Hand-over after the visit to a municipal drainage contractor

They inspect house and street sewers and need a wheeled sewer pipe inspection crawler: a tethered vehicle with a camera that can be aimed and raised. They lose days with hired machines. We expect to sell 60 a year.

**The job**
- Pipes of 200 to 300 mm bore, with the camera on the pipe's axis and its view level at every height.
- The operator follows joints right round the wall, again and again, and must see the wall square-on.
- 80 m from the manhole. Their cable drags about 0.35 N per metre in a wet pipe. Speed at least 13 m/min.
- Silty water, IP68, 10 m deep. Allow 0.1 kg of dirt on the camera.

**Limits**
- One person lowers it: 7 kg at most.
- Manhole and pipe limit it to 420 mm long, 165 mm wide and 115 mm high with the camera down.
- Crews will pick it up by whatever is on top. It must not unfold or break.

**What it must fit**
- The reel supplies 48 V DC, 60 W continuous. The cable ends in an M12 Y-coded hybrid plug, and the recovery strap in an M6 shackle.
- The emergency stop on the reel cuts the supply. The dead crawler is then hauled back with up to 1500 N, which must not harm its electronics. The camera must keep its height without power.

**Money and maker**
- Parts and labour at or below €5,500.
- The maker is a precision machine shop with two fitters. Tooling money for the whole product is €5,000, so nothing may depend on large dies.

# The design

**What the pipe and the cable demand**

80 m of cable drags 80 × 0.35 = 28 N. At a friction of 0.6 on wet pipe, that needs 28 / (0.6 × 9.81) = 4.8 kg on the tyres. The limit is 7 kg, so I aim for 6 kg, which gives 35 N of grip. The other load cases are 1 bar of water, 1500 N on the strap, and the crawler hanging from its upper part.

**Design decisions**

1. **Weight goes into the hull.** Hull, lid and side covers hold about 0.33 litres of metal: 2.8 kg in brass, 0.9 kg in aluminium. With aluminium the crawler would weigh about 4.5 kg and grip with 26 N, less than the cable's drag. Stainless steel is heavy enough but slow to mill, and the cost aim rules it out. I choose free-cutting brass, nickel-plated.

2. **One motor a side, and gears to both wheels.** Four motors would add two gearmotors and their bridges to a tight cost aim. A motor can't lie across the hull either: it is 81 mm long and the room is 46 mm wide. Two 22 mm gearmotors therefore lie lengthwise, each driving a front axle through 15:30 bevel gears. Five 30-tooth idlers carry the drive back. A chain would need a tensioner in a chamber 6 mm deep.
   - Tyres are 66 × 22 mm in front and 75 × 24 mm behind. Axle gears of 22 and 25 teeth match their diameters exactly, so neither pair scrubs on a flat floor. Both pairs reach 72 mm out from the middle: with the front one at 64 mm, a 200 mm pipe would tip the hull nose down by about 2°.
   - The motors bear 0.8 × 2 × 0.95 = 1.5 N m a side. At 1.25 A each they would peak at 2.3 N m and overdraw the supply, so the controller holds them to 0.65 A: 2.3 × 0.65 / 1.25 = 1.2 N m, or 36 N at the front tyre. Both sides together push with up to 72 N, and the tyres slip at 38 N at a friction of 0.6. Even a wheel that can't slip doesn't overload its motor.
   - Speed is 72 rpm × π × 0.066 m = 14.9 m/min on a flat floor. In a 200 mm pipe the tyres roll on their shoulders, at 61 mm in front: 72 × π × 0.061 = 13.8 m/min.

3. **A parallelogram raises the camera.** A single arm would pitch the view by 60° on the way up and need a levelling motor. A scissor lift needs sliding joints, which silt would jam. Two pairs of 105 mm links fold beside and above the hull and keep the head parallel to it. In working travel they raise it 105 × (sin 58° + sin 2°) = 93 mm.

4. **A worm holds the lift.** The raised parts weigh about 1.5 kg; with dirt they need 1.6 × 9.81 × 0.105 = 1.6 N m. The 16 mm gearmotor gives 0.3 × 27 × 0.41 = 3.3 N m. The lead angle is atan(1/12) = 4.8°, so the worm locks itself and needs no brake.
   - Carried by the upper body, about 4.9 kg hangs on the lift: 4.9 × 9.81 × 0.105 = 5.0 N m. A tolerance ring under the worm wheel slips at 7.5 N m, above this and above the motor's 5 N m peak.
   - At slip the tooth sees 7500 / 13.5 = 556 N, and 556 / (10 × 1 × 0.39) = 142 MPa. Aluminium bronze yields at about 280 MPa.
   - A Hall probe reads the shaft behind the ring, so a slip loses no position.

5. **A forked head that turns without end.** A cable loop would force the operator to unwind after each turn. A 12-way slip ring inside the hollow neck spindle avoids that. Rotation and ±110° of tilt cover the whole wall. A clear dome over the camera would need a mould and would scratch in grit. I use a ball between two cheeks, with flat sapphire windows.
   - Rotation has 0.15 × 3 × 0.9 = 0.4 N m, tilt 0.15 × 2.78 × 0.8 = 0.33 N m. Both pinions slip at 0.25 N m to save the gearheads from knocks.

6. **Two lips at each of the eight shaft exits.** The housings are filled with nitrogen. One lip holds the gas in, the other keeps water out, with grease between. Pressure sensors watch both fills. The lift's link bushes and the ball's top bush run wet, so they are acetal.

7. **The strap pulls on the hull, not on the plug.** A 10 mm lug is part of the hull, below the socket. Beside its 7 mm hole, which takes the 6 mm pin of the M6 shackle, 70 mm² remain: 1500 / 70 = 21 MPa. If one wheel jams at its outer edge, 72 mm out, and takes it all, its axle's outer bearing sees 1500 × 49 / 12 = 6.1 kN and the inner one 1500 × 37 / 12 = 4.6 kN. Ball bearings of this size would be lost, and the seal might leak. All eight are therefore greased bushes of solid aluminium bronze, whose faces also hold the axles endways. They see at most 6100 / (10 × 5) = 122 MPa and yield at about 280.

8. **A dead crawler feeds nothing back.** When the 48 V goes, a relay takes the drive motors off their bridges and shorts them. The tyres slide.

**Making 60 a year**

- *Hull, lid, side covers (brass):* milled, with cutter radii of 4.2 mm in deep pockets. A die would consume the tooling money.
- *Upper body, carrier, neck housing, head shell, cheek, gear cover, camera ball, worm block, motor bulkhead (aluminium):* milled.
- *Axles, spindle, lift shaft, pinion shafts, trunnion (stainless 420):* turned, hardened, and ground where bearings or seals sit.
- *Gears:* hobbed. Bevel gears and worm wheel are bought.
- *Motor, worm and neck plates, guide links (stainless 304):* laser-cut. The guide links are then ground to thickness.
- *Lift links and side bars (stainless 304):* milled.
- *Link drums and bezel (aluminium), clutch hubs (stainless 303), idler pins (stainless 420), worm (42CrMo4):* turned; pins and worm are then hardened and ground.
- *Circuit boards (FR4):* etched and reflowed.
- *Tyres (NBR):* compression moulded and bonded to turned hubs. These two small moulds are the only ones.
- *Bought:* gearmotors, bearings, axle bushes turned to order, seals, slip ring, camera, windows, socket, glands, valves.

**Leads that move**

- The lift cable is 4 mm thick, between two glands inclined by 35° that face each other at half lift.
- A coupler under the rotation motor parts the lift cable from the neck's leads, and plugs on the head board let the head come off.
- Loops in the hull let the lid rise by 90 mm with its plugs in.

**Assembly and service**

1. Press inner bushes and idler pins into the hull; fit bevel wheels, axles and idlers; close the covers.
2. Drop in the bulkhead with both motors; fit power board and socket.
3. Build lift shaft, worm drive and main board into the lid; plug in and close.
4. Fit links and drums.
5. Build neck, carrier and head as one unit; pin it to the links.
6. Fit upper body and wheels, fill with nitrogen, watch the pressure.

A wheel comes off with one M3 screw. For the head, each pair of flange screws is turned under the neck in turn.

**Check against the brief**

- *Length, width, height:* met, 369 × 146 × 102 mm. Height reaches 106 mm while the head's keel swings over the top.
- *Mass:* estimated at 6.4 kg against 7; to be weighed.
- *200 to 300 mm pipes:* met. In 200 mm the camera must stand about 74 mm above the tyres' lowest point, and it starts at 62. In 300 mm it must stand at about 135, and it reaches 155.
- *Level view:* met. The parallelogram holds the camera parallel to the hull at every height. Front and rear tyres have the same shoulders, 72 mm out, so they sit equally deep in a pipe and the hull stays level.
- *Whole wall:* met, by endless rotation and ±110°.
- *80 m:* to be tested. 38 N of grip against 28 N assumes a friction of 0.6; slime may give less.
- *13 m/min:* met, 13.8 in the narrowest pipe, where the cable asks less than half of the motors' rated torque.
- *60 W continuous:* met at the crawler. In normal running the cable takes 28 N × 0.25 m/s = 7 W. With all drives at their current limits the crawler would draw 82 W if the drive motors were allowed 1.25 A each. At 0.65 A it draws 82 − 2 × 0.6 × 24 = 53 W, which leaves 7 W for the loss in the 80 m of cable, still to be measured.
- *IP68, 10 m:* to be tested with shafts turning. Pressure seals this narrow may have to be cut to order, and the Y-coded socket's supply is unconfirmed.
- *1500 N:* met in lug and hull, with 21 MPa where brass yields above 120; not shown with one wheel jammed. The bushes see 122 MPa of their 280. The axle bends with 1500 × 37 = 55,500 N mm, or 565 MPa on its 10 mm; hardened 420 yields above 1,000. The cover's nine M2.5 screws share the 6.1 kN with 680 N each, or 680 / 2.98 = 228 MPa in the thread's core. They give way at about 260, but preload and an uneven share come on top. How much the five idler pins take off them has to be worked out; if too little, the cover needs dowels near the axles. Then a pull with a jammed wheel is to be tested.
- *No harm to the electronics when hauled:* met by the relay for current, and, provided the cover's screws hold, for water by the bushes: with a wheel jammed, 0.04 mm of play and 0.05 mm of bending shift the axle by under 0.1 mm at the lips. Their tightness after such a pull is to be tested.
- *Picked up by the top:* missed for a jerk. A steady lift holds, 5.0 against 7.5 N m, also with a ring 20% slack. A jerk above 1.5 g makes the ring slip, and the lift unfolds a little. A catch must lock the folded upper body to the lid and open as the lift motor starts; how has to be worked out.
- *Height held without power:* met by the worm, whose 4.8° of lead stay under the friction angle of about 6° for greased steel on bronze; creep under vibration to be tested.
- *€5,500:* not costed; parts and hours have to be priced before release. One motor a side, free-cutting brass and only two moulds serve it.
- *€5,000 of tooling:* not costed; only the tyres need moulds, for which offers must be obtained.

Other weak spots: the lift motor clears the drive motors by only 0.4 mm, so the tolerances between lid and hull have to be added up. The neck's seals may take 0.25 of the 0.4 N m; whether the rest turns a dirty head must be calculated.

**Still unfolding at a jerk**

The model that follows has no catch yet, and that holds up its release.

design.py (build123d, millimetres) builds the pieces and their assembly, and ends with product, the parts list, where each made piece names the folder of its shop programs. Its other words: bodies: what moves as one, the first standing still; joins: how the copies of a body hold; joints: a tree, each at 0 in the pose drawn; stops: copies that meet at the end of a range; loops: pins that close a linkage; couples: gears, screws, belts and cables; rolls: how it runs on the floor; cables: drawn only; order: each copy with the way it comes from, and how far; show: about six seconds of the product at work; along: threaded on before the wire is fixed; yearly: how many are made in a year; spec: the ratings, loads, sizes and flows of such a product; drives: what moves each axis; tools: tool points with their payload. Part 1 of 4:

FILE: design.py
"""Four-wheeled sewer inspection crawler with a parallelogram lift and a forked pan-and-rotate camera head."""

import math
from functools import cache

from build123d import *


# The head points to -x; the left side is -y. Hull, lid, covers, carrier and upper body share the origin under the middle idler.
LEFT, RIGHT = SIDES = -1, 1
UP, DOWN, FORE, AFT = (0, 0, 1), (0, 0, -1), (-1, 0, 0), (1, 0, 0)
FLIP = Rot(180, 0, 0)
ON, UNDER = (Align.CENTER, Align.CENTER, Align.MIN), (Align.CENTER, Align.CENTER, Align.MAX)

# Standard parts
PITCH = {1.6: 0.35, 2: 0.4, 2.5: 0.45, 3: 0.5, 5: 0.8, 10: 1, 16: 1.5}
CORE = {1.6: 1.25, 2: 1.6, 2.5: 2.05, 3: 2.5, 5: 4.2, 10: 9, 16: 14.5}
CLEAR = {1.6: 1.8, 2: 2.2, 2.5: 2.8, 3: 3.4}
CAP_HEAD = {1.6: 3, 2: 3.8, 2.5: 4.5, 3: 5.5}  # ISO 4762
SUNK_HEAD = 2.24  # ISO 10642: head diameter over thread diameter
RUN_OUT = 1.6  # pitches from screw tip to thread end, and from there to the drill's shoulder
LEAD_IN = 0.3  # chamfer at seats and shaft ends
TIGHT, SEAT_TIGHT, K5 = 0.02, 0.01, 0.005  # interference of press fits, of the ball bearings' seats, and of a journal that holds by its fit
END_PLAY = 0.1  # of a shaft between its two bearings
B688, B6800, B706, B6804, MR128 = (8, 16, 5), (10, 19, 5), (6, 17, 6), (20, 32, 7), (8, 12, 3.5)  # bore, outside, width
INNER_BUSH, OUTER_BUSH = [(bore + 0.03, d + TIGHT - SEAT_TIGHT, width) for bore, d, width in (B688, B6800)]  # the axles' solid bushes, in ball bearings' sizes; they outlast a haul on one jammed wheel
AXLE_SEAL, LIFT_SEAL, NECK_SEAL, TILT_SEAL = (10, 18, 4), (8, 16, 4), (25, 32, 4), (10, 14, 3)  # pressure type, in opposed pairs; seats and lands to DIN 3760
SEAL_CONE = (1, 1.1)  # lead-in of a seal's land: less diameter, length; the seals of axles and lift shaft go on over a fitting sleeve
HULL_CORD, HULL_GROOVE, HULL_GROOVE_DEEP = 1.5, 2, 1.15  # O-rings, squeezed 23%
HEAD_CORD, HEAD_GROOVE, HEAD_GROOVE_DEEP = 1, 1.6, 0.78
CUTTER_R = 4.2  # inside corners of deep pockets
SHAFT_FLAT = 0.5  # depth of the flat on the gear motors' shafts
BOARD_T = 1.6

# Wheels: diameter, width, hub face diameter, y of the outer face
FRONT_WHEEL, REAR_WHEEL = (66, 22, 45, 72), (75, 24, 49, 72)  # equal outer faces keep the hull level in a pipe
SHOULDER_R, TREADS, TREAD_W, TREAD_DEEP = 8.5, 22, 2.4, 1.5
HUB_BOSS_D, HUB_BOSS_H, HUB_EYE_D, HUB_EYE_DEEP = 18, 1, 12.5, 3.5
HUB_BORE, HUB_SEAT, HUB_RECESS_D, HUB_RIB, HUB_RIB_W = 8, 16.5, 28, 3, 8
AXLE_THREAD, AXLE_GRIP, END_WASHER = 3, 5.5, (3.2, 12, 2)  # centre thread DIN 332 and washer of the wheel screw
HUB_KEY, NECK_KEY = (2, 10, 1.2, 1), (2, 6, 1.2, 1)  # DIN 6885: width, length, depth in shaft, depth in hub

# Gear train of each side; 22 : 25 teeth make both wheels roll alike
TRAIN_M, FRONT_TEETH, IDLER_TEETH, REAR_TEETH, TRAIN_PLAY = 1, 22, 30, 25, 0.08
IDLER_Z, IDLER_W, IDLER_BORE = 35, 5.6, 8
IDLER_BUSH = (6.02, IDLER_BORE + TIGHT, 5)  # wrapped bush ISO 3547, sold oversize, for a bore H7 and a journal f7
IDLER_PIN, IDLER_SPIGOT, IDLER_SOCKET, IDLER_PIN_Y = 5.98, 4, 4.06, (23.2, 33.2)  # its journal is captive between hull and cover
IDLER_X = [TRAIN_M * IDLER_TEETH * k for k in range(-2, 3)]
FRONT_Z, REAR_Z = FRONT_WHEEL[0] / 2, REAR_WHEEL[0] / 2
FRONT_X = IDLER_X[0] - math.sqrt((TRAIN_M * (FRONT_TEETH + IDLER_TEETH) / 2) ** 2 - (IDLER_Z - FRONT_Z) ** 2)
REAR_X = IDLER_X[-1] + math.sqrt((TRAIN_M * (REAR_TEETH + IDLER_TEETH) / 2) ** 2 - (IDLER_Z - REAR_Z) ** 2)
TRAIN = [(FRONT_X, FRONT_Z, FRONT_TEETH), *[(x, IDLER_Z, IDLER_TEETH) for x in IDLER_X], (REAR_X, REAR_Z, REAR_TEETH)]
AXLES = [(FRONT_X, FRONT_Z), (REAR_X, REAR_Z)]

# Hull
HULL_FRONT, HULL_REAR, HULL_HALF, HULL_BOTTOM, HULL_TOP, HULL_CHAMFER = -106, 107, 31.5, 14, 56, 6  # ends and underside
WALL, ROOM_HALF, ROOM_END_HALF, ROOM_WIDE = 5, 23, 19.5, (-76, 73)
FLOOR_Z = HULL_BOTTOM + WALL
TRAIN_Y, TRAIN_GAP, TRAIN_WAIST_R, TRAIN_SEAL_OFF = 25.5, 0.6, 5.4, 1.9  # floor and outline of the gear pockets
GEAR_Y, GEAR_W = 26, 5  # axle gears
RIB_HALF, RIB_TOP = 4.5, 24
TOW_LUG_T, TOW_LUG_R, TOW_HOLE_X, TOW_HOLE_D = 10, 7, 118, 7  # takes an M6 shackle, whose pin lies across under the tether's plug
TOW_HOLE_Z = HULL_BOTTOM + TOW_LUG_R
SOCKET_Z, SOCKET_M = 42, 16  # M12 hybrid tether socket, Y-coded to IEC 61076-2-113, M16 x 1.5 panel thread
SOCKET_PCD, SOCKET_CONTACTS = 5.5, [(1, (22, 66)), (0.6, (125, 155))]  # power and data contacts: diameter, angles to both sides
COVER_T, COVER_INSET, COVER_BOSS_D, COVER_BOSS_Y, OUTER_BEARING_Y, AXLE_SEALS_Y = 3, 0.3, 26, 46.7, 32.5, 42.5
COVER_SCREWS = [(-100, 50), (-45, 52), (15, 52), (74, 52), (102, 52), (-74, 18), (-15, 18), (45, 18), (101, 22)]  # x, z

# Wheel drive
DRIVE_Y, DRIVE_PCD, DRIVE_BOSS = 11.5, 17, 11
DRIVE_MOTOR = (22, 29, 44, 8, 4, 9)  # diameter; gearhead, motor, encoder; shaft diameter and length
BEVEL_M, BEVEL_TEETH, BEVEL_FACE, BEVEL_FLAT = 0.8, (15, 30), 4.5, 3.2
BEVEL_PINION, BEVEL_WHEEL_FRONT, PINION_BEARINGS, PINION_SHAFT_END = (8.5, 14.5), 5, (15.2, 23.2), 28  # from the apex
BEVEL_BORE, BEVEL_HUB_D, PINION_SOCKET, PINION_SPACER = 5, 9.8, 6, (13.5, 15.9, 3)
BULKHEAD_X, BULKHEAD_Z = (FRONT_X + PINION_BEARINGS[0] - 1, FRONT_X + PINION_BEARINGS[1] + B688[2]), (20, 46)
MOTOR_PLATE_T, MOTOR_PLATE_SCREWS_Z = 3, 9.2
DRIVE_X = BULKHEAD_X[1] + MOTOR_PLATE_T
FOOT_HALF, FOOT_T, FOOT_END, FOOT_SCREWS_X, FOOT_DOWEL_X, FOOT_DOWEL = 4, 11, -93, (-76, -89), -82.5, (3, 20)
CLIP_GROOVE_D, CLIP_GROOVE_W, CLIP_T = 6, 0.8, 0.7  # DIN 6799
CLIP_Y = DRIVE_Y + BEVEL_WHEEL_FRONT - CLIP_T

# Lid, with the tower of the lift
LID_HALF, LID_TOP, LID_SPIGOT_Z, LID_SEAL_OFF = 34, 59, 54, 2
PANEL_HALF, PANEL_TOP, PANELS_X = 23.5, 63, ((-100, -50), (-37.7, 104))  # the folded carrier lies on them, and its arms stand against the rear one
PLINTH_X, PLINTH_HALF, PLINTH_TOP = (21, 104), 16, 66.5
TOWER_X, TOWER_HALF, TOWER_TOP = (28, 104), 11, 87.5
BEAM_W, BEAM_TOP, BEAM_SADDLE_Y, BEAM_SADDLE_TOP = 22, 79, 18.5, 76.3
WHEEL_ROOM_X, WHEEL_ROOM_TOP, LEAD_ROOM_TOP, LIFT_BORE = (41, 82), 84.7, 64, 14.5
LID_SCREWS_X, LID_SCREWS_Y, LID_VALVE = (-88, -15, 45, 98), 29, (-26, -18)

# Lift
LIFT_X, LIFT_Z, LIFT_L, LIFT_DROOP, LIFT_RANGE = 62, 68, 105, 2, 62
LINK_Y, LINK_T, LINK_W, LINK_EDGE_R, LINK_HUB_R, EYE_R = 35.5, 5, 10, 2, 8.5, 6.5
LINK_CRANK = [(-62, 0), (-89, -11)]
FLUTE_X, FLUTE_L, FLUTE_W, FLUTE_DEEP = -33, 28, 3.4, 0.8
EYE_X, EYE_Z = LIFT_X - LIFT_L * math.cos(math.radians(LIFT_DROOP)), LIFT_Z - LIFT_L * math.sin(math.radians(LIFT_DROOP))
DRUM_D, DRUM_FACE, DRUM_CHAMFER = 32, 4, 1.5
GUIDE_DX, GUIDE_DZ, GUIDE_W, GUIDE_EYE_R = 37, 14, 7, 6  # second pair of links
HEEL_LEVER, LIFT_STOP = 11, (6, 35)  # at the top of the lift the guide links' heels hang plumb and meet a pin through the tower
PIN_D, PIN_L, PIN_M, PIN_THREAD, BUSH_D, BUSH_FLANGE = 6, 6.2, 5, 5, 8, 1
LIFT_SHAFT_D, LIFT_SQUARE, LIFT_BEARING_Y, LIFT_SEALS_Y = 10, 6, 20, 29.5
SQUARE_PLAY = 0.06  # of the shaft's squares in the links; the drums' screws clamp the links against the shoulders
WORM_M, WORM_TEETH, WORM_PD, WORM_PLAY, WORM_WHEEL_W, WORM_WHEEL_D, WORM_HUB_D, WORM_HUB_W = 1, 27, 12, 0.08, 10, 29.6, 18, 17
CLUTCH_D, CLUTCH_GROOVE_D, CLUTCH_W = 12, 10.5, 10  # tolerance ring BN 12 x 10: it slips at 7.5 N m, above the motor's peak, and saves the worm wheel's teeth
LIFT_COLLAR, MAGNET, PROBE, PROBE_GAP = (13.8, 1), (10, 13.5, 4), (4, 12), 0.45  # the worm wheel's shoulder; angle sensor behind the clutch
MAGNET_Y = WORM_HUB_W / 2 + LIFT_COLLAR[1]
WORM_LEAD, WORM_HELIX = math.pi * WORM_M, math.degrees(math.atan(WORM_M / WORM_PD))
WORM_Z = LIFT_Z - (WORM_M * WORM_TEETH + WORM_PD) / 2
WORM_PHASE = ((LIFT_DROOP + 90) * WORM_TEETH / 360 % 1 - 1) * WORM_LEAD  # the groove meets the wheel's lowest tooth
WORM_HALF, WORM_NECK_D, WORM_FILLET, WORM_START, WORM_SOCKET, WORM_BEARINGS_X, WORM_SHIM = 7, 7, 1, 40.8, 4.5, (43, 76.5), (11, 17, 0.5)
BLOCK_X, BLOCK_HALF, BLOCK_Z, BLOCK_SCREWS_X, BLOCK_SCREWS_Y, BLOCK_SINK = (37, 83), 15.5, (38.5, 58.5), (48, 72.5), 11.5, 4.5
PLATE_T, PLATE_H, PLATE_SCREWS_Y, LIFT_PCD, LIFT_BOSS = 2, 19, 11.5, 13, 9
BLOCK_RECESS = (LIFT_PCD + CAP_HEAD[1.6] + 0.5, 2)  # for the heads of the lift motor's screws
LIFT_CABLE_D, GLAND_M, GLAND_THREAD, GLAND_L, GLAND_SPOT_D, TOWER_GLAND_DEEP = 4, 10, 5.5, 13, 17, 14
GLAND_SEATS, GLAND_SLOPE = [(33, 78), (-70, 81)], 35  # x, z on tower and carrier; they face each other at half lift, so that the cable bends least
LIFT_MOTOR = (16, 23, 25, 7, 3, 10)

# Boards and sonde: middle, length, width, screw places
POWER_BOARD_X, POWER_BOARD_Z, POWER_BOARD, POWER_HOLES = 63, 22, (72, 37), [(x, y) for x in (-32, 32) for y in (-14, 14)]
MAIN_BOARD_X, MAIN_BOARD, MAIN_HOLES = -63, (72, 37), [(x, y) for x in (-32, 8) for y in (-14, 14)]
POWER_PLUGS = {"inlet": (30.5, 0), "link": (2, -14), "left": (-18, -15), "right": (-18, 15), "lift": (-32, 0)}  # on the board
MAIN_PLUGS = {"link": (30, 8), "head": (30, -9.6), "sonde": (16.5, -13.4), "tether": (16.5, -6.3), "rotation": (16.5, 2.8), "probe": (16.5, 11.4)}  # side entry, facing aft
PLUG_REACH, PLUG_RISE = 3.3, 1.6  # from the middle of a side-entry socket to its wires
BOARD_CORNER_R, BOARD_BOSS_D = 3.5, 6
SONDE_X, SONDE_Y, SONDE_D, SONDE_L, SONDE_EARS = 1, 17.5, 9, 32, 39

# Upper body
BODY_FRONT, BODY_HALF, BODY_SLOPE = -153, 31, (24, 35)  # the chamfers run in 24 as they rise 35
BODY_CREASE = [(BODY_FRONT, 68), (14, 78)]  # x, z
BODY_RIDGE = [(BODY_FRONT, 83), (-134, 98), (-70, 102), (-25, 100.5), (14, 95)]
TAIL_STEP, TAIL_LEAN = (-13, 82), 10  # x, z of the tail's front face, which leans back
TAIL_ROWS, TAIL_SLOPE = [(-20, 33, 13, 95), (103, 33, 13, 95), (123, 14, 5, 88)], 0.45  # x, half width, half width of the top, top
SKIRT = [(-66, 64), (-60, 61), (34, 61), (47, 81)]  # lower edge: x, z
BODY_ROOF = 92.3  # rests on the neck housing and the carrier
BODY_POCKETS = [  # from x, to x, half width, top
    (-160, -120, 19, 81), (-134, -103.3, 22.7, 77), (-134, -103.3, 20.5, 81), (-134, 0, 17, 86), (-134, -100, 13.5, 88.3), (-134, 96, 12.5, BODY_ROOF), (-118, -22, 9, 96.5),
    (-84, 0, 22.7, 80), (-66, 0, 27.5, 75), (-17, 108, 19.5, 88.3), (-9.5, 102, 30.5, 84), (90, 112, 19.5, 84)]
BAR_X, BAR_L, BAR_Y, BAR_Z, BAR_NOTCH_R = -95, 48, 25.5, 71.3, 2.2
BAR_SCREWS_DX = 6
BAR_WEB, BAR_RIBS = 3, [(-7.3, -3.6, 7.5), (3.4, 5.6, 4)]  # from z, to z, height off the body
BAR_DIVIDER, BAR_DIVIDER_R = 2, 3.2

# Neck and carrier
HEAD_Z, NECK_FRONT, NECK_BARREL_D, NECK_FLANGE_X, NECK_JOINT_X = 62, -154.5, 37, -129.5, -114
NECK_OUTLINE = [(18, 41), (21.8, 47), (21.8, 74.5), (7, BODY_ROOF)]  # y, z
NECK_SCREWS, NECK_GRIP, NECK_VALVE_X = [(19.2, 72.5), (15.2, 46.3)], 5.5, -120  # the lower pair is countersunk, to pass the lid
NECK_ROOM, NECK_ROOM_FLOOR, NECK_SEAL_OFF = (16.5, 10.5, 15), -126, 2.1  # two radii and the height between their centres
NECK_BEARINGS_X, NECK_SHOULDER_D, NECK_SEALS_X = (-146, -133), 28, -150.3
FINE_M, FINE_PLAY, PINION_TEETH, PINION_W, NECK_TEETH = 0.5, 0.05, 18, 5, 54
SLIPPER_D, SLIPPER_GROOVE_D, SLIPPER_W, SLIPPER_COLLAR = 5, 4, 4, (6.5, 0.8)  # tolerance ring BN 5 x 4 in each pinion: it slips at 0.25 N m and saves the gearhead
NECK_GEAR_BORE, NECK_GEAR_L, NECK_GEAR_W, NECK_CLIP = 18, 7, 4, (17, 1.2)  # circlip DIN 471: groove, thickness
NECK_GEAR_HUB = (22.4, NECK_GEAR_L - NECK_GEAR_W)  # diameter, length
NECK_MOTOR_Z = HEAD_Z + FINE_M * (PINION_TEETH + NECK_TEETH) / 2
HEAD_MOTOR, HEAD_MOTOR_PCD, HEAD_MOTOR_BOSS = (12, 14, 15, 4, 3, 10), 9, 5
NECK_PLATE_SCREWS = (9.3, 13.2)
SLIP_D, SLIP_L, SLIP_FLANGE_D, SLIP_PCD, SLIP_ROTOR_D, SLIP_ROTOR_L = 12.5, 18.5, 23, 18, 5, 7
SPINDLE_FLANGE_X, SPINDLE_FLANGE, SPINDLE_FLANGE_T, SPINDLE_BLANK_D = -158, (37, 53.2, 9), 3, 59  # the flange lies flush in the head's back and clocks it
SPINDLE_SCREWS, SPINDLE_END, SPINDLE_BORE, SPINDLE_MOUTH, ROTOR_BUSH_L = (4.5, 23.2), -116.6, 13.5, (21, 9.5), 5  # the mouth holds the plugs and their slack
CARRIER_FLANGE_X, CARRIER_BOX_X, CARRIER_HALF, CARRIER_BOTTOM = -107.5, -65, 16.9, PANEL_TOP
SLIP_ROOM, MOTOR_ROOM, TUNNEL, TUNNEL_Z, TUNNEL_DEEP = (25, 4.7), (16.5, 37), (17, 8.4), 69.2, 36  # diameter, depth; the tunnel under the motor holds the lift cable's coupler
COUPLER, COUPLER_X = (10, 13, 5), -100
RAIL_GAP, RAIL_TOP, ARM_W, ARM_BOTTOM = 6, 77, 10, 59.5
ARM_Y = LINK_Y - BUSH_FLANGE - 0.1

# Head; its pieces have their origin in the middle of the camera ball
TILT_X, TILT_RANGE = -214, 110
HEAD_ROWS = [(59, 27.5, 20.5, 6.5), (37, 33, 33.5, 9), (14, 33, 32, 8.5), (-19, 24.5, 27, 5.5), (-30, 10, 23.5, 2.5)]  # x, half width, half height, chamfer
FORK_X, FORK_HALF = 30, 19.5
BALL_R, BALL_HALF, BALL_FACE, BEZEL_FRONT = 28, 19, -17, -23.5
TILT_TEETH, TILT_IDLER_TEETH, TILT_GEAR_W, TILT_GEAR_BORE, TILT_PIN, TILT_PIN_L = 50, 48, 3, 7, 3, 8
TILT_IDLER_X = FINE_M * (TILT_TEETH + TILT_IDLER_TEETH) / 2
TILT_MOTOR_X = TILT_IDLER_X + FINE_M * (TILT_IDLER_TEETH + PINION_TEETH) / 2
HEAD_ROOM, HEAD_ROOM_TOP, HEAD_SEAL_OFF, HEAD_LEAD_D, FLANGE_SEAL_R = (15, 30, 6.2), 20, 1.6, 7, 16.3
HEAD_BOARD_X, HEAD_BOARD_D, HEAD_BOARD_T, HEAD_BOARD_SCREWS_Z, HEAD_BOARD_NOTCH_Y = 52, 28, 1, 11.3, 12  # the head unplugs here
HEAD_PLUGS = {"neck": (0, 0), "camera": (-5.5, 0), "tilt": (5.5, 0)}  # on the board, whose x is up
GEAR_ROOM_R, GEAR_ROOM_END, GEAR_ROOM_TOP, TILT_GEAR_Z, TILT_MOTOR_Z, MOTOR_WALL = 13.6, 47, -30.3, -33.5, -23, 1.7
PAD_OFF, PAD_END, PAD_Z, GEAR_COVER_T, CHEEK_LEAD_Y = 9.4, 51, -34, 3.5, 10.5  # keel under the lower cheek
CHEEK_SCREWS, KEEL_SCREWS, CHEEK_DOWEL = [(45, 19.6), (35, 19.6)], [(12, 19.6), (-11.5, 15)], (40, 25.5)
TRUNNION_IN, TRUNNION_BORE, TRUNNION_COLLAR, TILT_BEARING_Z = 6.7, 4, (18, 12, 1.2), -29.5  # the oblong collar is the ball's shoulder and clocks it
TOP_PIN_L, TOP_PIN_DEEP, TOP_SEAT_D, BALL_RING_D = 10, 5, 10, 9.4  # the upper pivot runs wet
TOP_BUSH = (8.05, TOP_SEAT_D + TIGHT, 5)  # sold oversize; in a seat H7 its bore comes to E10
TRUNNION_GLAND = (MR128[0] + 2 * HEAD_GROOVE_DEEP, 1.4)  # O-ring under the trunnion's collar: diameter, depth
STOP_R, STOP_PIN, STOP_GROOVE_W, STOP_GROOVE_DEEP = 9, (2.5, 6), 3, 3.2  # homes the tilt, and keeps its leads from twisting off
TRUNNION_SEAL_R = (MR128[0] + HEAD_GROOVE_DEEP) / 2
TILT_GEAR_HUB = (BALL_RING_D, 1)
WINDOW, APERTURE, WINDOW_LEDGE, WINDOW_SEAL_R, BEZEL_PCD, BEZEL_SEAT = (12.7, 1.5), 10.5, 0.8, 15.6, 37, 1.5
PORT, PORT_D, BAFFLE, BEZEL_WALL = (7, 1), 6, (12.4, 14.6), 1.8  # each LED has its own window, and a tube keeps its light from the lens
LAMP_X, LAMP_BOSS_D, LAMP_D, LAMP_BORE, LAMP_RING, LED_STEP = -18.7, 28, 27.6, 15, 11, 55
CAMERA_X, CAMERA_ROOM, CAMERA_SCREWS_Z, FOCUS_BOX, LENS_D, CAMERA_L = 5, (15, 24, 3.2), 9.3, 14, 12, 26  # autofocus board camera


# ---------------------------------------------------------------- places
def on(way, x, y, z):
    """A place on a face, with its z pointing out of the face."""
    return Location(Plane((x, y, z), x_dir=(0, 0, 1) if way[0] else (1, 0, 0), z_dir=way))


def outward(s, x, y, z, turn=0):
    """A place on side s, with its z pointing outward, turned from +x toward +z."""
    return on((0, s, 0), x, s * y, z) * Rot(0, 0, -s * turn)


def ring_of(d, count, start=0):
    return [Pos(d / 2 * math.cos(a), d / 2 * math.sin(a)) for a in (math.radians(start + 360 * k / count) for k in range(count))]


def lifted(places, height):
    return [p * Pos(0, 0, height) for p in places]


def meshing(turn, teeth, toward, other):
    """The turn of a gear that lies in the direction toward of one that stands at turn."""
    return toward + 180 + (180 - (turn - toward) * teeth) / other


TRAIN_TURNS = [90]
for (x0, z0, n0), (x1, z1, n1) in zip(TRAIN, TRAIN[1:]):
    TRAIN_TURNS.append(meshing(TRAIN_TURNS[-1], n0, math.degrees(math.atan2(z1 - z0, x1 - x0)), n1) % 360)

COVER_HOLES = {s: [outward(s, x, HULL_HALF, z) for x, z in COVER_SCREWS] for s in SIDES}
LID_HOLES = [on(UP, x, s * LID_SCREWS_Y, HULL_TOP) for s in SIDES for x in LID_SCREWS_X]
FOOT_HOLES = [on(UP, x, 0, RIB_TOP) for x in FOOT_SCREWS_X]
FOOT_DOWEL_HOLE = on(UP, FOOT_DOWEL_X, 0, RIB_TOP)
POWER_BOSSES = [on(UP, POWER_BOARD_X + x, y, POWER_BOARD_Z) for x, y in POWER_HOLES]
MAIN_BOSSES = [on(DOWN, MAIN_BOARD_X + x, y, LID_SPIGOT_Z) for x, y in MAIN_HOLES]
SONDE_HOLES = [on(DOWN, SONDE_X + s * SONDE_EARS / 2, SONDE_Y, LID_SPIGOT_Z) for s in SIDES]
BLOCK_HOLES = [on(DOWN, x, s * BLOCK_SCREWS_Y, BLOCK_Z[1]) for x in BLOCK_SCREWS_X for s in SIDES]
PLATE_HOLES = [on(way, x, s * PLATE_SCREWS_Y, WORM_Z) for way, x in zip((FORE, AFT), BLOCK_X) for s in SIDES]
DRIVE_PLACES = [on(FORE, DRIVE_X, s * DRIVE_Y, FRONT_Z) for s in SIDES]
DRIVE_HOLES = [p * h for p in DRIVE_PLACES for h in ring_of(DRIVE_PCD, 3, 180)]
MOTOR_PLATE_HOLES = [on(AFT, BULKHEAD_X[1], 0, FRONT_Z + s * MOTOR_PLATE_SCREWS_Z) for s in SIDES]
PINION_SEATS = [on(AFT, BULKHEAD_X[1], s * DRIVE_Y, FRONT_Z) for s in SIDES]
SOCKET_HOLE = on(AFT, HULL_REAR, 0, SOCKET_Z)
GLAND_HOLES = [Pos(x, 0, z) * Rot(0, GLAND_SLOPE + 90 * s, 0) for (x, z), s in zip(GLAND_SEATS, SIDES)]
STOP_HOLE = outward(LEFT, LIFT_X + GUIDE_DX - (GUIDE_W + LIFT_STOP[0]) / 2, TOWER_HALF, LIFT_Z + GUIDE_DZ - HEEL_LEVER)
PROBE_HOLE = on(DOWN, LIFT_X, LEFT * (MAGNET_Y + MAGNET[2] / 2), BLOCK_Z[1])
VALVE_HOLES = [on(UP, *LID_VALVE, PANEL_TOP), on(DOWN, NECK_VALVE_X, 0, NECK_OUTLINE[0][1])]
ARM_PINS = [outward(s, EYE_X, ARM_Y, EYE_Z) for s in SIDES]
TOWER_PINS = [outward(s, LIFT_X + GUIDE_DX, TOWER_HALF, LIFT_Z + GUIDE_DZ) for s in SIDES]
RAIL_PINS = [outward(s, EYE_X + GUIDE_DX, TOWER_HALF, EYE_Z + GUIDE_DZ) for s in SIDES]
BAR_HOLES = [outward(s, BAR_X + e * BAR_SCREWS_DX, CARRIER_HALF, BAR_Z) for s in SIDES for e in SIDES]
NECK_HOLES = [on(AFT, NECK_JOINT_X, s * y, z) for y, z in NECK_SCREWS for s in SIDES]
NECK_HEADS = lifted(NECK_HOLES, CARRIER_FLANGE_X - NECK_JOINT_X)
NECK_PLATE_HOLES = [on(FORE, NECK_JOINT_X, s * NECK_PLATE_SCREWS[0], HEAD_Z + NECK_PLATE_SCREWS[1]) for s in SIDES]
SLIP_HOLES = ring_of(SLIP_PCD, 3, 180)
SPINDLE_HOLES = [Pos(i * SPINDLE_SCREWS[0], j * SPINDLE_SCREWS[1]) for i in SIDES for j in SIDES]
FLANGE_SEAT = on(AFT, SPINDLE_FLANGE_X - TILT_X, 0, 0)
HEAD_BOARD_SEAT = on(AFT, HEAD_BOARD_X, 0, 0)
HEAD_BOARD_HOLES = [HEAD_BOARD_SEAT * Pos(s * HEAD_BOARD_SCREWS_Z, 0) for s in SIDES]
HEAD_LEAD_HOLE = on(AFT, HEAD_BOARD_X, CHEEK_LEAD_Y, 0)
CHEEK_HOLES = [on(DOWN, x, s * y, -FORK_HALF) for x, y in CHEEK_SCREWS for s in SIDES]
KEEL_HOLES = [on(DOWN, x, s * y, PAD_Z) for x, y in KEEL_SCREWS for s in SIDES]
GEAR_COVER_HOLES = [on(DOWN, x, s * y, PAD_Z - GEAR_COVER_T) for x, y in CHEEK_SCREWS + KEEL_SCREWS for s in SIDES]
DOWEL_HOLES = [on(UP, CHEEK_DOWEL[0], s * CHEEK_DOWEL[1], -FORK_HALF) for s in SIDES]
TILT_MOTOR_HOLES = [on(DOWN, TILT_MOTOR_X, s * HEAD_MOTOR_PCD / 2, TILT_MOTOR_Z - MOTOR_WALL) for s in SIDES]
BEZEL_HOLES = [on(FORE, BALL_FACE, 0, 0) * h for h in ring_of(BEZEL_PCD, 4, 45)]
LAMP_HOLES = [on(FORE, LAMP_X, s * LAMP_RING, 0) for s in SIDES]
BEZEL_FACE = on(FORE, BEZEL_FRONT, 0, 0)
PORT_HOLES = [BEZEL_FACE * Rot(0, 0, middle + k * LED_STEP) * Pos(LAMP_RING, 0) for middle in (0, 180) for k in (-1, 0, 1)]
CAMERA_HOLES = [on(FORE, CAMERA_X, 0, s * CAMERA_SCREWS_Z) for s in SIDES]


# ---------------------------------------------------------------- features
def across(x):
    """The plane square to the crawler at x; a sketch on it is drawn in y and z."""
    return Plane.YZ.offset(x)


def along(y):
    """The upright plane at y; a sketch on it is drawn in x and z, and its normal is -y."""
    return Plane.XZ.offset(-y)


def plan(x0, x1, half, r, z=0):
    """A rounded rectangle about the middle line."""
    with BuildSketch(Plane.XY.offset(z), mode=Mode.PRIVATE) as sketch:
        with Locations(((x0 + x1) / 2, 0)):
            RectangleRounded(x1 - x0, 2 * half, r) if r else Rectangle(x1 - x0, 2 * half)
    return sketch.sketch


def mirrored(points):
    return [*points, *[(-y, z) for y, z in reversed(points)]]


def drilled(places, d, depth):
    with Locations(*places):
        Cylinder(d / 2, depth, align=UNDER, mode=Mode.SUBTRACT)


def pointed(places, d, depth):
    """A blind hole that ends in the drill's point."""
    drilled(places, d, depth)
    with Locations(*lifted(places, -depth)):
        Cone(0, d / 2, 0.3 * d, align=UNDER, mode=Mode.SUBTRACT)


def tapped(places, m, grip):
    """A blind thread for a screw that enters by grip."""
    drilled(places, m, grip + RUN_OUT * PITCH[m])
    pointed(places, CORE[m], grip + 2 * RUN_OUT * PITCH[m])


def seat(places, d, depth):
    """A bore with a lead-in."""
    drilled(places, d, depth)
    with Locations(*places):
        Cone(d / 2, d / 2 + LEAD_IN, LEAD_IN, align=UNDER, mode=Mode.SUBTRACT)


def countersunk(places, m, depth):
    with Locations(*places):
        Cylinder(CLEAR[m] / 2, depth, align=UNDER, mode=Mode.SUBTRACT)
        Cone(CLEAR[m] / 2, SUNK_HEAD * m / 2, (SUNK_HEAD * m - CLEAR[m]) / 2, align=UNDER, mode=Mode.SUBTRACT)


def section(points):
    """Half the section of a turned piece, from (diameter, z) points."""
    with BuildSketch(Plane.XZ, mode=Mode.PRIVATE) as sketch:
        Polygon(*[(d / 2, z) for d, z in points], align=None)
    return sketch.sketch


def stepped(start, steps, seal=None):
    """The outline of a shaft from z = start through steps of (diameter, end), with a lead-in at each step's free end; seal: the diameter of a seal's land."""
    points, ds = [], [0, *[d for d, _ in steps], 0]
    for k, (d, end) in enumerate(steps):
        less, long = SEAL_CONE if d == seal else (2 * LEAD_IN, LEAD_IN)
        points += [(d - less, start), (d, start + long)] if d > ds[k] + 1.5 and end - start > 1.5 else [(d, start)]
        points += [(d, end - long), (d - less, end)] if d > ds[k + 2] + 1.5 and end - start > 1.5 else [(d, end)]
        start = end
    return points


def solid_shaft(points):
    return section([(0, points[0][1]), *points, (0, points[-1][1])])


def key_seat(key, d, z):
    """The outline of a shaft's keyway, on its floor, on the +x side."""
    with BuildSketch(Plane((d / 2 - key[2], 0, z), x_dir=UP, z_dir=AFT), mode=Mode.PRIVATE) as sketch:
        SlotOverall(key[1], key[0])
    return sketch.sketch


def keyway(key, d):
    """A keyway right through a hub, on the +x side."""
    Box(d / 2 + key[3], key[0], 100, align=(Align.MIN, Align.CENTER, Align.CENTER), mode=Mode.SUBTRACT)


def flatted(d, flat):
    """The bore for a shaft with a flat on the +x side."""
    with BuildSketch(mode=Mode.PRIVATE) as sketch:
        Circle(d / 2 + 0.015)
        with Locations((flat + 0.015, 0)):
            Rectangle(d, d, align=(Align.MIN, Align.CENTER), mode=Mode.SUBTRACT)
    return sketch.sketch


def motor_socket(place, d, depth):
    """A gear motor's flatted shaft floats in it, and takes torque only; the drilled end is room for the broach's chips."""
    pilot = [place * Pos(-SHAFT_FLAT / 2, 0)]
    extrude(place * flatted(d, d / 2 - SHAFT_FLAT), -depth, mode=Mode.SUBTRACT)
    pointed(pilot, d - SHAFT_FLAT, depth + 2)
    with Locations(*pilot):
        Cone((d - SHAFT_FLAT) / 2, (d + SHAFT_FLAT) / 2 + LEAD_IN, SHAFT_FLAT + LEAD_IN, align=UNDER, mode=Mode.SUBTRACT)


def cut_flat(at, z0, z1):
    """A flat on a shaft, at x = at."""
    with Locations((at, 0, z0)):
        Box(4, 12, z1 - z0, align=(Align.MIN if at > 0 else Align.MAX, Align.CENTER, Align.MIN), mode=Mode.SUBTRACT)


def tooth_angle(m, teeth, play, r):
    """Half the angle that an involute tooth of 20 degrees takes at radius r."""
    base = m * teeth / 2 * math.cos(math.radians(20))
    involute = lambda a: math.tan(a) - a
    return (math.pi / 2 - play / m) / teeth + involute(math.radians(20)) - involute(math.acos(min(base / r, 1)))


def toothed(m, teeth, play, z=0, outside=None):
    """The outline of a spur gear with a tooth on +x."""
    tip, root = (outside or tip_d(m, teeth)) / 2, m * (teeth / 2 - 1.25)
    foot = max(root, m * teeth / 2 * math.cos(math.radians(20)))
    edges = []
    for k in range(teeth):
        def at(r, side, k=k):
            a = 2 * math.pi * k / teeth + side * tooth_angle(m, teeth, play, r)
            return Vector(r * math.cos(a), r * math.sin(a), z)
        for side in SIDES:
            edges.append(Edge.make_three_point_arc(at(foot, side), at((foot + tip) / 2, side), at(tip, side)))
            if foot > root:
                edges.append(Edge.make_line(at(root, side), at(foot, side)))
        edges += [Edge.make_line(at(tip, -1), at(tip, 1)), Edge.make_line(at(root, 1), at(root, -1, k + 1))]
    return Face(Wire(edges))


def tip_d(m, teeth):
    return m * (teeth + 2)


def band(outline, off, width):
    """A seal's groove, round an outline at the distance off."""
    return outline(off + width / 2) - outline(off - width / 2)


def cord(outline, d):
    """An O-ring as it lies in its groove."""
    path = outline.faces()[0].outer_wire()
    with BuildPart() as ring:
        with BuildSketch(Plane(path @ 0, z_dir=path % 0)):
            Circle(d / 2)
        sweep(path=path)
    return ring.part


# ---------------------------------------------------------------- hull
def hull_side(inset=0):
    x0, x1, z0, z1 = HULL_FRONT + inset, HULL_REAR - inset, HULL_BOTTOM + inset, HULL_TOP - inset
    return [(x0, z1), (x0, z0 + HULL_CHAMFER), (x0 + HULL_CHAMFER, z0), (x1 - HULL_CHAMFER, z0), (x1, z0 + HULL_CHAMFER), (x1, z1)]


def hull_room(off=0):
    """The hull's opening; it narrows at the axles, where the inner bearings sit."""
    with BuildSketch(mode=Mode.PRIVATE) as sketch:
        add(plan(HULL_FRONT + WALL - off, HULL_REAR - WALL + off, ROOM_END_HALF + off, CUTTER_R + off))
        add(plan(ROOM_WIDE[0] - off, ROOM_WIDE[1] + off, ROOM_HALF + off, CUTTER_R + off))
    return sketch.sketch


def lid_seal_line(off):
    return plan(HULL_FRONT + WALL - off, HULL_REAR - WALL + off, ROOM_HALF + off, CUTTER_R + off)


def train_outline(off=0):
    """The outline round one side's seven gears, in x and z."""
    with BuildSketch(mode=Mode.PRIVATE) as sketch:
        for x, z, teeth in TRAIN:
            with Locations((x, z)):
                Circle(tip_d(TRAIN_M, teeth) / 2 + TRAIN_GAP + off)
        fillet([v for v in sketch.vertices() if abs(v.Y - IDLER_Z) > 5], TRAIN_WAIST_R - off)
    return sketch.sketch


@cache
def make_hull():
    with BuildPart() as hull:
        with BuildSketch(Plane.XZ):
            Polygon(*hull_side(), align=None)
        extrude(amount=HULL_HALF, both=True)
        with BuildSketch(Plane.XZ):
            with Locations((TOW_HOLE_X, TOW_HOLE_Z)):
                Circle(TOW_LUG_R)
                Rectangle(TOW_HOLE_X - HULL_REAR + HULL_CHAMFER, 2 * TOW_LUG_R, align=(Align.MAX, Align.CENTER))
                Circle(TOW_HOLE_D / 2, mode=Mode.SUBTRACT)
        extrude(amount=TOW_LUG_T / 2, both=True)
        extrude(Plane.XY.offset(RIB_TOP) * hull_room(), HULL_TOP, mode=Mode.SUBTRACT)
        with BuildSketch(Plane.XY.offset(POWER_BOARD_Z)) as step:  # a rib stays for the motor bulkhead
            add(hull_room())
            add(plan(HULL_FRONT, BULKHEAD_X[0], RIB_HALF, 0), mode=Mode.SUBTRACT)
            fillet([v for v in step.vertices() if abs(abs(v.Y) - RIB_HALF) < 0.01 and v.X < FRONT_X], CUTTER_R)
        extrude(amount=RIB_TOP - POWER_BOARD_Z, mode=Mode.SUBTRACT)
        with BuildSketch(Plane.XY.offset(FLOOR_Z)) as floor:  # and four ledges for the power board
            add(step.sketch_local)
            for x, y, _ in [p.position for p in POWER_BOSSES]:
                length = BOARD_BOSS_D if x < REAR_X else 20
                with Locations((x - BOARD_BOSS_D / 2 + length / 2, math.copysign(abs(y) - BOARD_BOSS_D / 2 + 10, y))):
                    RectangleRounded(length, 20, BOARD_BOSS_D / 2 - 0.1, mode=Mode.SUBTRACT)
            on_wall = lambda v: min(abs(abs(v.Y) - ROOM_HALF), abs(abs(v.Y) - ROOM_END_HALF), abs(v.X - HULL_REAR + WALL)) < 0.01
            fillet([v for v in floor.vertices() if on_wall(v) and (0 < v.X < LIFT_X or v.X > REAR_X)], CUTTER_R)
        extrude(amount=POWER_BOARD_Z - FLOOR_Z, mode=Mode.SUBTRACT)
        for s in SIDES:
            extrude(along(s * TRAIN_Y) * train_outline(), HULL_HALF, dir=(0, s, 0), mode=Mode.SUBTRACT)
            bearings = [outward(s, x, TRAIN_Y, z) for x, z in AXLES]
            seat(bearings, B688[1] - SEAT_TIGHT, B688[2])
            drilled(bearings, B688[1] - 2.5, TRAIN_Y - ROOM_END_HALF)
            seat([outward(s, x, TRAIN_Y, IDLER_Z) for x in IDLER_X], IDLER_SPIGOT - TIGHT, TRAIN_Y - ROOM_HALF)
            tapped(COVER_HOLES[s], 2.5, 5)
        tapped(LID_HOLES, 3, 5)
        tapped(FOOT_HOLES, 3, 5)
        pointed([FOOT_DOWEL_HOLE], FOOT_DOWEL[0] - TIGHT, 5.7)
        tapped(POWER_BOSSES, 2.5, 4.4)
        drilled([SOCKET_HOLE], SOCKET_M, WALL)
    return hull.part


@cache
def make_right_cover():
    face = HULL_HALF + COVER_T
    with BuildPart() as cover:
        with BuildSketch(along(face)):
            Polygon(*hull_side(COVER_INSET), align=None)
        extrude(amount=COVER_T)
        with Locations(*[outward(RIGHT, x, face, z) for x, z in AXLES]):
            Cylinder(COVER_BOSS_D / 2, COVER_BOSS_Y - face, align=ON)
        extrude(along(HULL_HALF) * band(train_outline, TRAIN_SEAL_OFF, HULL_GROOVE), HULL_GROOVE_DEEP, dir=(0, 1, 0), mode=Mode.SUBTRACT)
        inside = [on((0, -1, 0), x, HULL_HALF, z) for x, z in AXLES]
        seat(inside, B6800[1] - SEAT_TIGHT, OUTER_BEARING_Y + B6800[2] - HULL_HALF)
        drilled(inside, B6800[1] - 3, COVER_BOSS_Y)
        seat([outward(RIGHT, x, COVER_BOSS_Y, z) for x, z in AXLES], AXLE_SEAL[1], COVER_BOSS_Y - AXLE_SEALS_Y + AXLE_SEAL[2])
        seat([on((0, -1, 0), x, HULL_HALF, IDLER_Z) for x in IDLER_X], IDLER_SOCKET, COVER_T - 1)
        countersunk(lifted(COVER_HOLES[RIGHT], COVER_T), 2.5, COVER_T)
    return cover.part


@cache
def make_left_cover():
    with BuildPart() as cover:
        add(make_right_cover())
        mirror(about=Plane.XZ, mode=Mode.REPLACE)
    return cover.part

@cache
def make_lid():
    with BuildPart() as lid:
        extrude(plan(HULL_FRONT, HULL_REAR, LID_HALF, 2, HULL_TOP), LID_TOP - HULL_TOP)
        extrude(Plane.XY.offset(LID_SPIGOT_Z) * hull_room(-0.15), HULL_TOP - LID_SPIGOT_Z)
        for x0, x1 in PANELS_X:
            extrude(plan(x0, x1, PANEL_HALF, 3, LID_TOP), PANEL_TOP - LID_TOP)
        beam = LIFT_X - BEAM_W / 2, LIFT_X + BEAM_W / 2
        levels = [(LID_TOP, PANEL_TOP, (*PANELS_X[1], PANEL_HALF, 3)), (PANEL_TOP, PLINTH_TOP, (*PLINTH_X, PLINTH_HALF, 3)), (PLINTH_TOP, BEAM_SADDLE_TOP, (*TOWER_X, TOWER_HALF, 2))]
        for z0, z1, step in levels:  # each step is blended into the cross beam
            with BuildSketch(Plane.XY.offset(z0)) as level:
                add(plan(*step))
                add(plan(*beam, LID_HALF, 0))
                fillet([v for v in level.vertices() if abs(abs(v.X - LIFT_X) - BEAM_W / 2) < 0.01 and abs(v.Y) < LID_HALF - 1], 3.2)
            extrude(amount=z1 - z0)
        extrude(plan(*TOWER_X, TOWER_HALF, 2, PANEL_TOP), TOWER_TOP - PANEL_TOP)
        with Locations(GLAND_HOLES[0]):  # the tower's front slopes back
            Box(24, 2 * TOWER_HALF, 12, align=ON, mode=Mode.SUBTRACT)
        with BuildSketch(Plane.XY.offset(BEAM_SADDLE_TOP)):  # over the bearings; the guide links lie in the saddles between
            add(plan(*beam, LID_HALF, 0))
            add(plan(*beam, BEAM_SADDLE_Y, 0), mode=Mode.SUBTRACT)
        extrude(amount=BEAM_TOP - BEAM_SADDLE_TOP)
        extrude(Plane.XY.offset(HULL_TOP) * band(lid_seal_line, LID_SEAL_OFF, HULL_GROOVE), HULL_GROOVE_DEEP, mode=Mode.SUBTRACT)
        with BuildSketch(Plane.XY.offset(LID_SPIGOT_Z)):  # clear of the main board, which sits on four pads
            add(plan(MAIN_BOARD_X - MAIN_BOARD[0] / 2 - 3, MAIN_BOARD_X + MAIN_BOARD[0] / 2 + 1, ROOM_HALF, 0))
            with Locations(*[(p.position.X, p.position.Y) for p in MAIN_BOSSES]):
                Circle(BOARD_BOSS_D / 2, mode=Mode.SUBTRACT)
        extrude(amount=HULL_TOP - LID_SPIGOT_Z, mode=Mode.SUBTRACT)
        rooms = [(-24, BLOCK_X[0], 8, BLOCK_Z[1]), (BLOCK_X[0] - 7, BLOCK_X[1] + 7, BLOCK_HALF + 0.1, BLOCK_Z[1]),  # lift motor, worm block
                 (PLINTH_X[0] + 3, WHEEL_ROOM_X[0] + 3.5, PLINTH_HALF - 3, LEAD_ROOM_TOP), (*WHEEL_ROOM_X, WORM_HUB_W / 2 + 0.2, WHEEL_ROOM_TOP)]  # leads, worm wheel
        for x0, x1, half, top in rooms:
            extrude(plan(x0, x1, half, CUTTER_R, LID_SPIGOT_Z), top - LID_SPIGOT_Z, mode=Mode.SUBTRACT)
        ends = [outward(s, LIFT_X, LID_HALF, LIFT_Z) for s in SIDES]
        seat(ends, B688[1] - SEAT_TIGHT, LID_HALF - LIFT_BEARING_Y)
        drilled(ends, LIFT_BORE, LID_HALF)
        tapped(TOWER_PINS, PIN_M, PIN_THREAD)
        seat([STOP_HOLE], LIFT_STOP[0] - TIGHT, 2 * TOWER_HALF)
        tapped(BLOCK_HOLES, 3, BLOCK_SINK)
        drilled([PROBE_HOLE], PROBE[0] + 0.4, LIFT_Z - BLOCK_Z[1])
        tapped(MAIN_BOSSES, 2.5, 4.4)
        tapped(SONDE_HOLES, 2.5, 4)
        drilled(GLAND_HOLES[:1], GLAND_M, TOWER_GLAND_DEEP)
        drilled(VALVE_HOLES[:1], 5, PANEL_TOP - LID_SPIGOT_Z)
        countersunk(lifted(LID_HOLES, LID_TOP - HULL_TOP), 3, LID_TOP - HULL_TOP)
    return lid.part


# ---------------------------------------------------------------- wheel drive
def axle_outline(wheel, teeth, start):
    """An axle with its gear; z is the distance from the crawler's middle."""
    shoulder = wheel[3] - HUB_SEAT
    return stepped(start, [(B688[0], TRAIN_Y + END_PLAY / 2), (10, GEAR_Y), (tip_d(TRAIN_M, teeth), GEAR_Y + GEAR_W), (12.5, OUTER_BEARING_Y - END_PLAY / 2), (B6800[0], shoulder), (HUB_BORE - 0.02, wheel[3] - HUB_EYE_DEEP - 0.5)])


FRONT_AXLE = axle_outline(FRONT_WHEEL, FRONT_TEETH, CLIP_Y - 2)
REAR_AXLE = axle_outline(REAR_WHEEL, REAR_TEETH, TRAIN_Y - B688[2])
BEVEL_FLAT_END = TRAIN_Y - B688[2] - 0.2  # the bevel wheel stops here, clear of the bush
IDLER_PIN_STEPS = stepped(IDLER_PIN_Y[0], [(IDLER_SPIGOT, TRAIN_Y), (IDLER_PIN, HULL_HALF - 0.05), (IDLER_SPIGOT, IDLER_PIN_Y[1])])
PINION_SHAFT = stepped(BEVEL_PINION[0], [(BEVEL_BORE, BEVEL_PINION[1]), (BEVEL_HUB_D, PINION_BEARINGS[0]), (B688[0] + K5, PINION_SHAFT_END)])


def hub_key_at(wheel):
    return wheel[3] - HUB_SEAT + HUB_KEY[1] / 2 + 1


def cut_teeth(m, teeth, play, z, width):
    """The gaps between the teeth of a turned blank."""
    rim = Face(Wire.make_circle(tip_d(m, teeth) / 2 + 1, Plane.XY.offset(z))) - toothed(m, teeth, play, z)
    extrude(rim, width, dir=UP, mode=Mode.SUBTRACT)


def axle(outline, wheel, teeth):
    with BuildPart() as shaft:
        revolve(solid_shaft(outline), Axis.Z)
        cut_teeth(TRAIN_M, teeth, TRAIN_PLAY, GEAR_Y, GEAR_W)
        extrude(key_seat(HUB_KEY, HUB_BORE, hub_key_at(wheel)), HUB_BORE, mode=Mode.SUBTRACT)
        tapped([Pos(0, 0, outline[-1][1])], AXLE_THREAD, AXLE_GRIP)
    return shaft.part


@cache
def make_front_axle():
    with BuildPart() as shaft:
        add(axle(FRONT_AXLE, FRONT_WHEEL, FRONT_TEETH))
        with Locations((0, 0, CLIP_Y + CLIP_T)):
            Cylinder(B688[0], CLIP_GROOVE_W, align=UNDER, mode=Mode.SUBTRACT)
            Cylinder(CLIP_GROOVE_D / 2, CLIP_GROOVE_W, align=UNDER)
        for s in SIDES:  # they drive the bevel wheel, and their ends hold it against the clip
            cut_flat(s * BEVEL_FLAT, FRONT_AXLE[0][1], BEVEL_FLAT_END)
    return shaft.part


@cache
def make_rear_axle():
    return axle(REAR_AXLE, REAR_WHEEL, REAR_TEETH)


def spur_gear(m, teeth, play, width, bore, hub=None):
    """A gear from z = 0 to width; hub: (diameter, length) on top of it."""
    with BuildPart() as gear:
        extrude(toothed(m, teeth, play), width, dir=UP)
        if hub:
            Cylinder(hub[0] / 2, width + hub[1], align=ON)
        top = width + (hub[1] if hub else 0)
        seat([Pos(0, 0, top)], bore, top)
    return gear.part


@cache
def make_idler():
    return spur_gear(TRAIN_M, IDLER_TEETH, TRAIN_PLAY, IDLER_W, IDLER_BORE)


@cache
def make_idler_pin():
    with BuildPart() as pin:
        revolve(solid_shaft(IDLER_PIN_STEPS), Axis.Z)
    return pin.part


@cache
def make_pinion_shaft():
    """Carries a bevel pinion in two bearings of its own; z is the distance from the cones' apex."""
    with BuildPart() as shaft:
        revolve(solid_shaft(PINION_SHAFT), Axis.Z)
        cut_flat(BEVEL_BORE / 2 - SHAFT_FLAT, *BEVEL_PINION)
        motor_socket(Pos(0, 0, PINION_SHAFT_END), DRIVE_MOTOR[4], PINION_SOCKET)
    return shaft.part


def bulkhead_outline():
    """In z and y, about the middle between the two pinions."""
    with BuildSketch(mode=Mode.PRIVATE) as sketch:
        RectangleRounded(BULKHEAD_Z[1] - BULKHEAD_Z[0], 2 * ROOM_HALF - 0.2, 2)
    return sketch.sketch


@cache
def make_motor_bulkhead():
    front, back = BULKHEAD_X
    with BuildPart() as bulkhead:
        extrude(on(AFT, front, 0, FRONT_Z) * bulkhead_outline(), back - front)
        extrude(plan(FOOT_END, front, FOOT_HALF, 0, RIB_TOP), FOOT_T)
        seat(PINION_SEATS, B688[1], back - FRONT_X - PINION_BEARINGS[0])
        drilled(PINION_SEATS, PINION_SPACER[0], back - front)
        tapped(MOTOR_PLATE_HOLES, 3, 5)
        drilled(lifted(FOOT_HOLES, FOOT_T), CLEAR[3], FOOT_T)
        seat(lifted([FOOT_DOWEL_HOLE], FOOT_T), FOOT_DOWEL[0] + 0.03, FOOT_T)
    return bulkhead.part


MOTOR_PLATE_SUNK = [Pos(0, s * DRIVE_Y, MOTOR_PLATE_T) * hole for s in SIDES for hole in ring_of(DRIVE_PCD, 3, 180)]


@cache
def make_motor_plate():
    """Carries both drive motors, and takes the pinions' thrust."""
    with BuildPart() as plate:
        with BuildSketch():
            add(bulkhead_outline())
            with GridLocations(0, 2 * DRIVE_Y, 1, 2):
                Circle(DRIVE_BOSS / 2 + 0.1, mode=Mode.SUBTRACT)
            with GridLocations(2 * MOTOR_PLATE_SCREWS_Z, 0, 2, 1):
                Circle(CLEAR[3] / 2, mode=Mode.SUBTRACT)
        extrude(amount=MOTOR_PLATE_T)
        countersunk(MOTOR_PLATE_SUNK, 2, MOTOR_PLATE_T)
    return plate.part


def hub_outline(wheel):
    """The outside of a hub, from its inner face to its boss; z = 0 is the outer face. The rib keys the rubber."""
    _, w, d, _ = wheel
    rib, a, b = d + 2 * HUB_RIB, -(w + HUB_RIB_W) / 2, -(w - HUB_RIB_W) / 2
    return [(d, -w), (d, a), (rib, a), (rib, b), (d, b), (d, 0), (HUB_BOSS_D + 2 * HUB_BOSS_H, 0), (HUB_BOSS_D, HUB_BOSS_H)]


def hub(wheel):
    with BuildPart() as part:
        revolve(solid_shaft(hub_outline(wheel)), Axis.Z)
        drilled([Pos(0, 0, HUB_BOSS_H)], HUB_EYE_D, HUB_BOSS_H + HUB_EYE_DEEP)
        drilled([on(DOWN, 0, 0, -wheel[1])], HUB_RECESS_D, wheel[1] - HUB_SEAT)
        seat([on(DOWN, 0, 0, -HUB_SEAT)], HUB_BORE, HUB_SEAT)
        keyway(HUB_KEY, HUB_BORE)
    return part.part


def carcass(wheel, under):
    """The tyre's round-shouldered body, smaller by under."""
    d, w, _, _ = wheel
    with BuildPart() as body:
        Cylinder(d / 2 - under, w, align=UNDER)
        fillet(body.edges().filter_by(GeomType.CIRCLE), SHOULDER_R)
    return body.part


def tread(wheel):
    """The full tyre with its cross grooves, staggered between the two shoulders."""
    d, w, _, _ = wheel
    with BuildPart() as body:
        add(carcass(wheel, 0))
        for side, align in zip(SIDES, (Align.MAX, Align.MIN)):
            with Locations((0, 0, -w / 2 + side)):
                with PolarLocations(d / 2, TREADS, 90 / TREADS * side):
                    Box(2 * SHOULDER_R - 3, TREAD_W, w, align=(Align.CENTER, Align.CENTER, align), mode=Mode.SUBTRACT)
        add(carcass(wheel, TREAD_DEEP))
    return body.part


def tyre(wheel):
    with BuildPart() as part:
        add(tread(wheel))
        revolve(solid_shaft(hub_outline(wheel)), Axis.Z, mode=Mode.SUBTRACT)
    return part.part


def make_front_hub():
    return hub(FRONT_WHEEL)


def make_rear_hub():
    return hub(REAR_WHEEL)


def make_front_tyre():
    return tyre(FRONT_WHEEL)


def make_rear_tyre():
    return tyre(REAR_WHEEL)


# ---------------------------------------------------------------- lift
LIFT_SHAFT_END = LINK_Y + LINK_T - 0.2
LIFT_SHOULDER, WORM_SHOULDER = LIFT_BEARING_Y - END_PLAY / 2, WORM_BEARINGS_X[1] - LIFT_X
LIFT_SHAFT = stepped(-LIFT_SHAFT_END, [(B688[0], -LIFT_SHOULDER), (LIFT_SHAFT_D - 0.02, -WORM_HUB_W / 2 - LEAD_IN), (CLUTCH_D - 0.02, WORM_HUB_W / 2), (LIFT_COLLAR[0], MAGNET_Y),
                                       (LIFT_SHAFT_D - 0.02, LIFT_SHOULDER), (B688[0], LIFT_SHAFT_END)])
WORM = stepped(WORM_START - LIFT_X, [(B706[0], WORM_BEARINGS_X[0] + B706[2] - LIFT_X), (WORM_NECK_D, -WORM_HALF), (WORM_PD + 2 * WORM_M, WORM_HALF), (WORM_NECK_D, WORM_SHOULDER), (B706[0], WORM_BEARINGS_X[1] + B706[2] - LIFT_X)])
WORM_ROOT_W = WORM_LEAD / 2 - 2.5 * WORM_M * math.tan(math.radians(20)) + WORM_PLAY / 2


@cache
def make_lift_shaft():
    with BuildPart() as shaft:
        revolve(solid_shaft(LIFT_SHAFT), Axis.Z)
        Cylinder(CLUTCH_D, CLUTCH_W + 0.2, mode=Mode.SUBTRACT)
        Cylinder(CLUTCH_GROOVE_D / 2, CLUTCH_W + 0.2)
        for s in SIDES:
            with BuildSketch(Plane.XY.offset(s * LINK_Y)):  # squares for the links
                Circle(LIFT_SHAFT_D)
                Rectangle(LIFT_SQUARE - SQUARE_PLAY, LIFT_SQUARE - SQUARE_PLAY, mode=Mode.SUBTRACT)
            extrude(amount=s * LINK_T, mode=Mode.SUBTRACT)
            tapped([on((0, 0, s), 0, 0, s * LIFT_SHAFT_END)], 3, 5.8)
    return shaft.part


@cache
def make_worm():
    root, deep = WORM_PD / 2 - 1.25 * WORM_M, 2.6 * WORM_M
    mouth = WORM_ROOT_W / 2 + deep * math.tan(math.radians(20))
    with BuildPart() as groove:
        with BuildSketch(Plane.XZ):
            Polygon((root, -WORM_ROOT_W / 2), (root + deep, -mouth), (root + deep, mouth), (root, WORM_ROOT_W / 2), align=None)
        sweep(path=Edge.make_helix(WORM_LEAD, WORM_LEAD, WORM_PD / 2), is_frenet=True)
    with BuildPart() as worm:
        revolve(solid_shaft(WORM), Axis.Z)
        fillet([e for e in worm.edges().filter_by(GeomType.CIRCLE) if abs(2 * e.radius - WORM_NECK_D) < 0.01 and abs(abs(e.arc_center.Z) - WORM_HALF) < 0.01], WORM_FILLET)
        for k in range(-5, 5):
            with Locations((0, 0, WORM_PHASE + k * WORM_LEAD)):
                add(groove.part, mode=Mode.SUBTRACT)
        motor_socket(on(DOWN, 0, 0, WORM[0][1]), LIFT_MOTOR[4], WORM_SOCKET)
    return worm.part


@cache
def make_worm_block():
    height = BLOCK_Z[1] - BLOCK_Z[0]
    with BuildPart() as block:
        extrude(plan(*BLOCK_X, BLOCK_HALF, 0, BLOCK_Z[0]), height)
        seat([on(AFT, BLOCK_X[1], 0, WORM_Z)], B706[1] - SEAT_TIGHT, BLOCK_X[1] - WORM_BEARINGS_X[0])
        drilled([on(FORE, BLOCK_X[0], 0, WORM_Z)], WORM_SHIM[0], height)
        drilled([on(FORE, BLOCK_X[0], 0, WORM_Z)], *BLOCK_RECESS)
        extrude(plan(LIFT_X - 14.5, LIFT_X + 14.5, WORM_WHEEL_W / 2 + 0.7, 2.2, WORM_Z), height, dir=UP, mode=Mode.SUBTRACT)
        drilled(lifted(BLOCK_HOLES, height), CLEAR[3], height)
        drilled(lifted(BLOCK_HOLES, height), 6, BLOCK_SINK)
        drilled(lifted([PROBE_HOLE], height), PROBE[0] + 0.1, height)
        tapped(PLATE_HOLES, 2.5, 4)
    return block.part


@cache
def make_worm_plate():
    """One carries the lift motor, the other takes the worm's thrust."""
    with BuildPart() as plate:
        with BuildSketch():
            RectangleRounded(PLATE_H, 2 * BLOCK_HALF, 2)
            Circle(LIFT_BOSS / 2 + 0.1, mode=Mode.SUBTRACT)
            with GridLocations(0, 2 * PLATE_SCREWS_Y, 1, 2):
                Circle(CLEAR[2.5] / 2, mode=Mode.SUBTRACT)
            with GridLocations(0, LIFT_PCD, 1, 2):
                Circle(CLEAR[1.6] / 2, mode=Mode.SUBTRACT)
        extrude(amount=PLATE_T)
    return plate.part
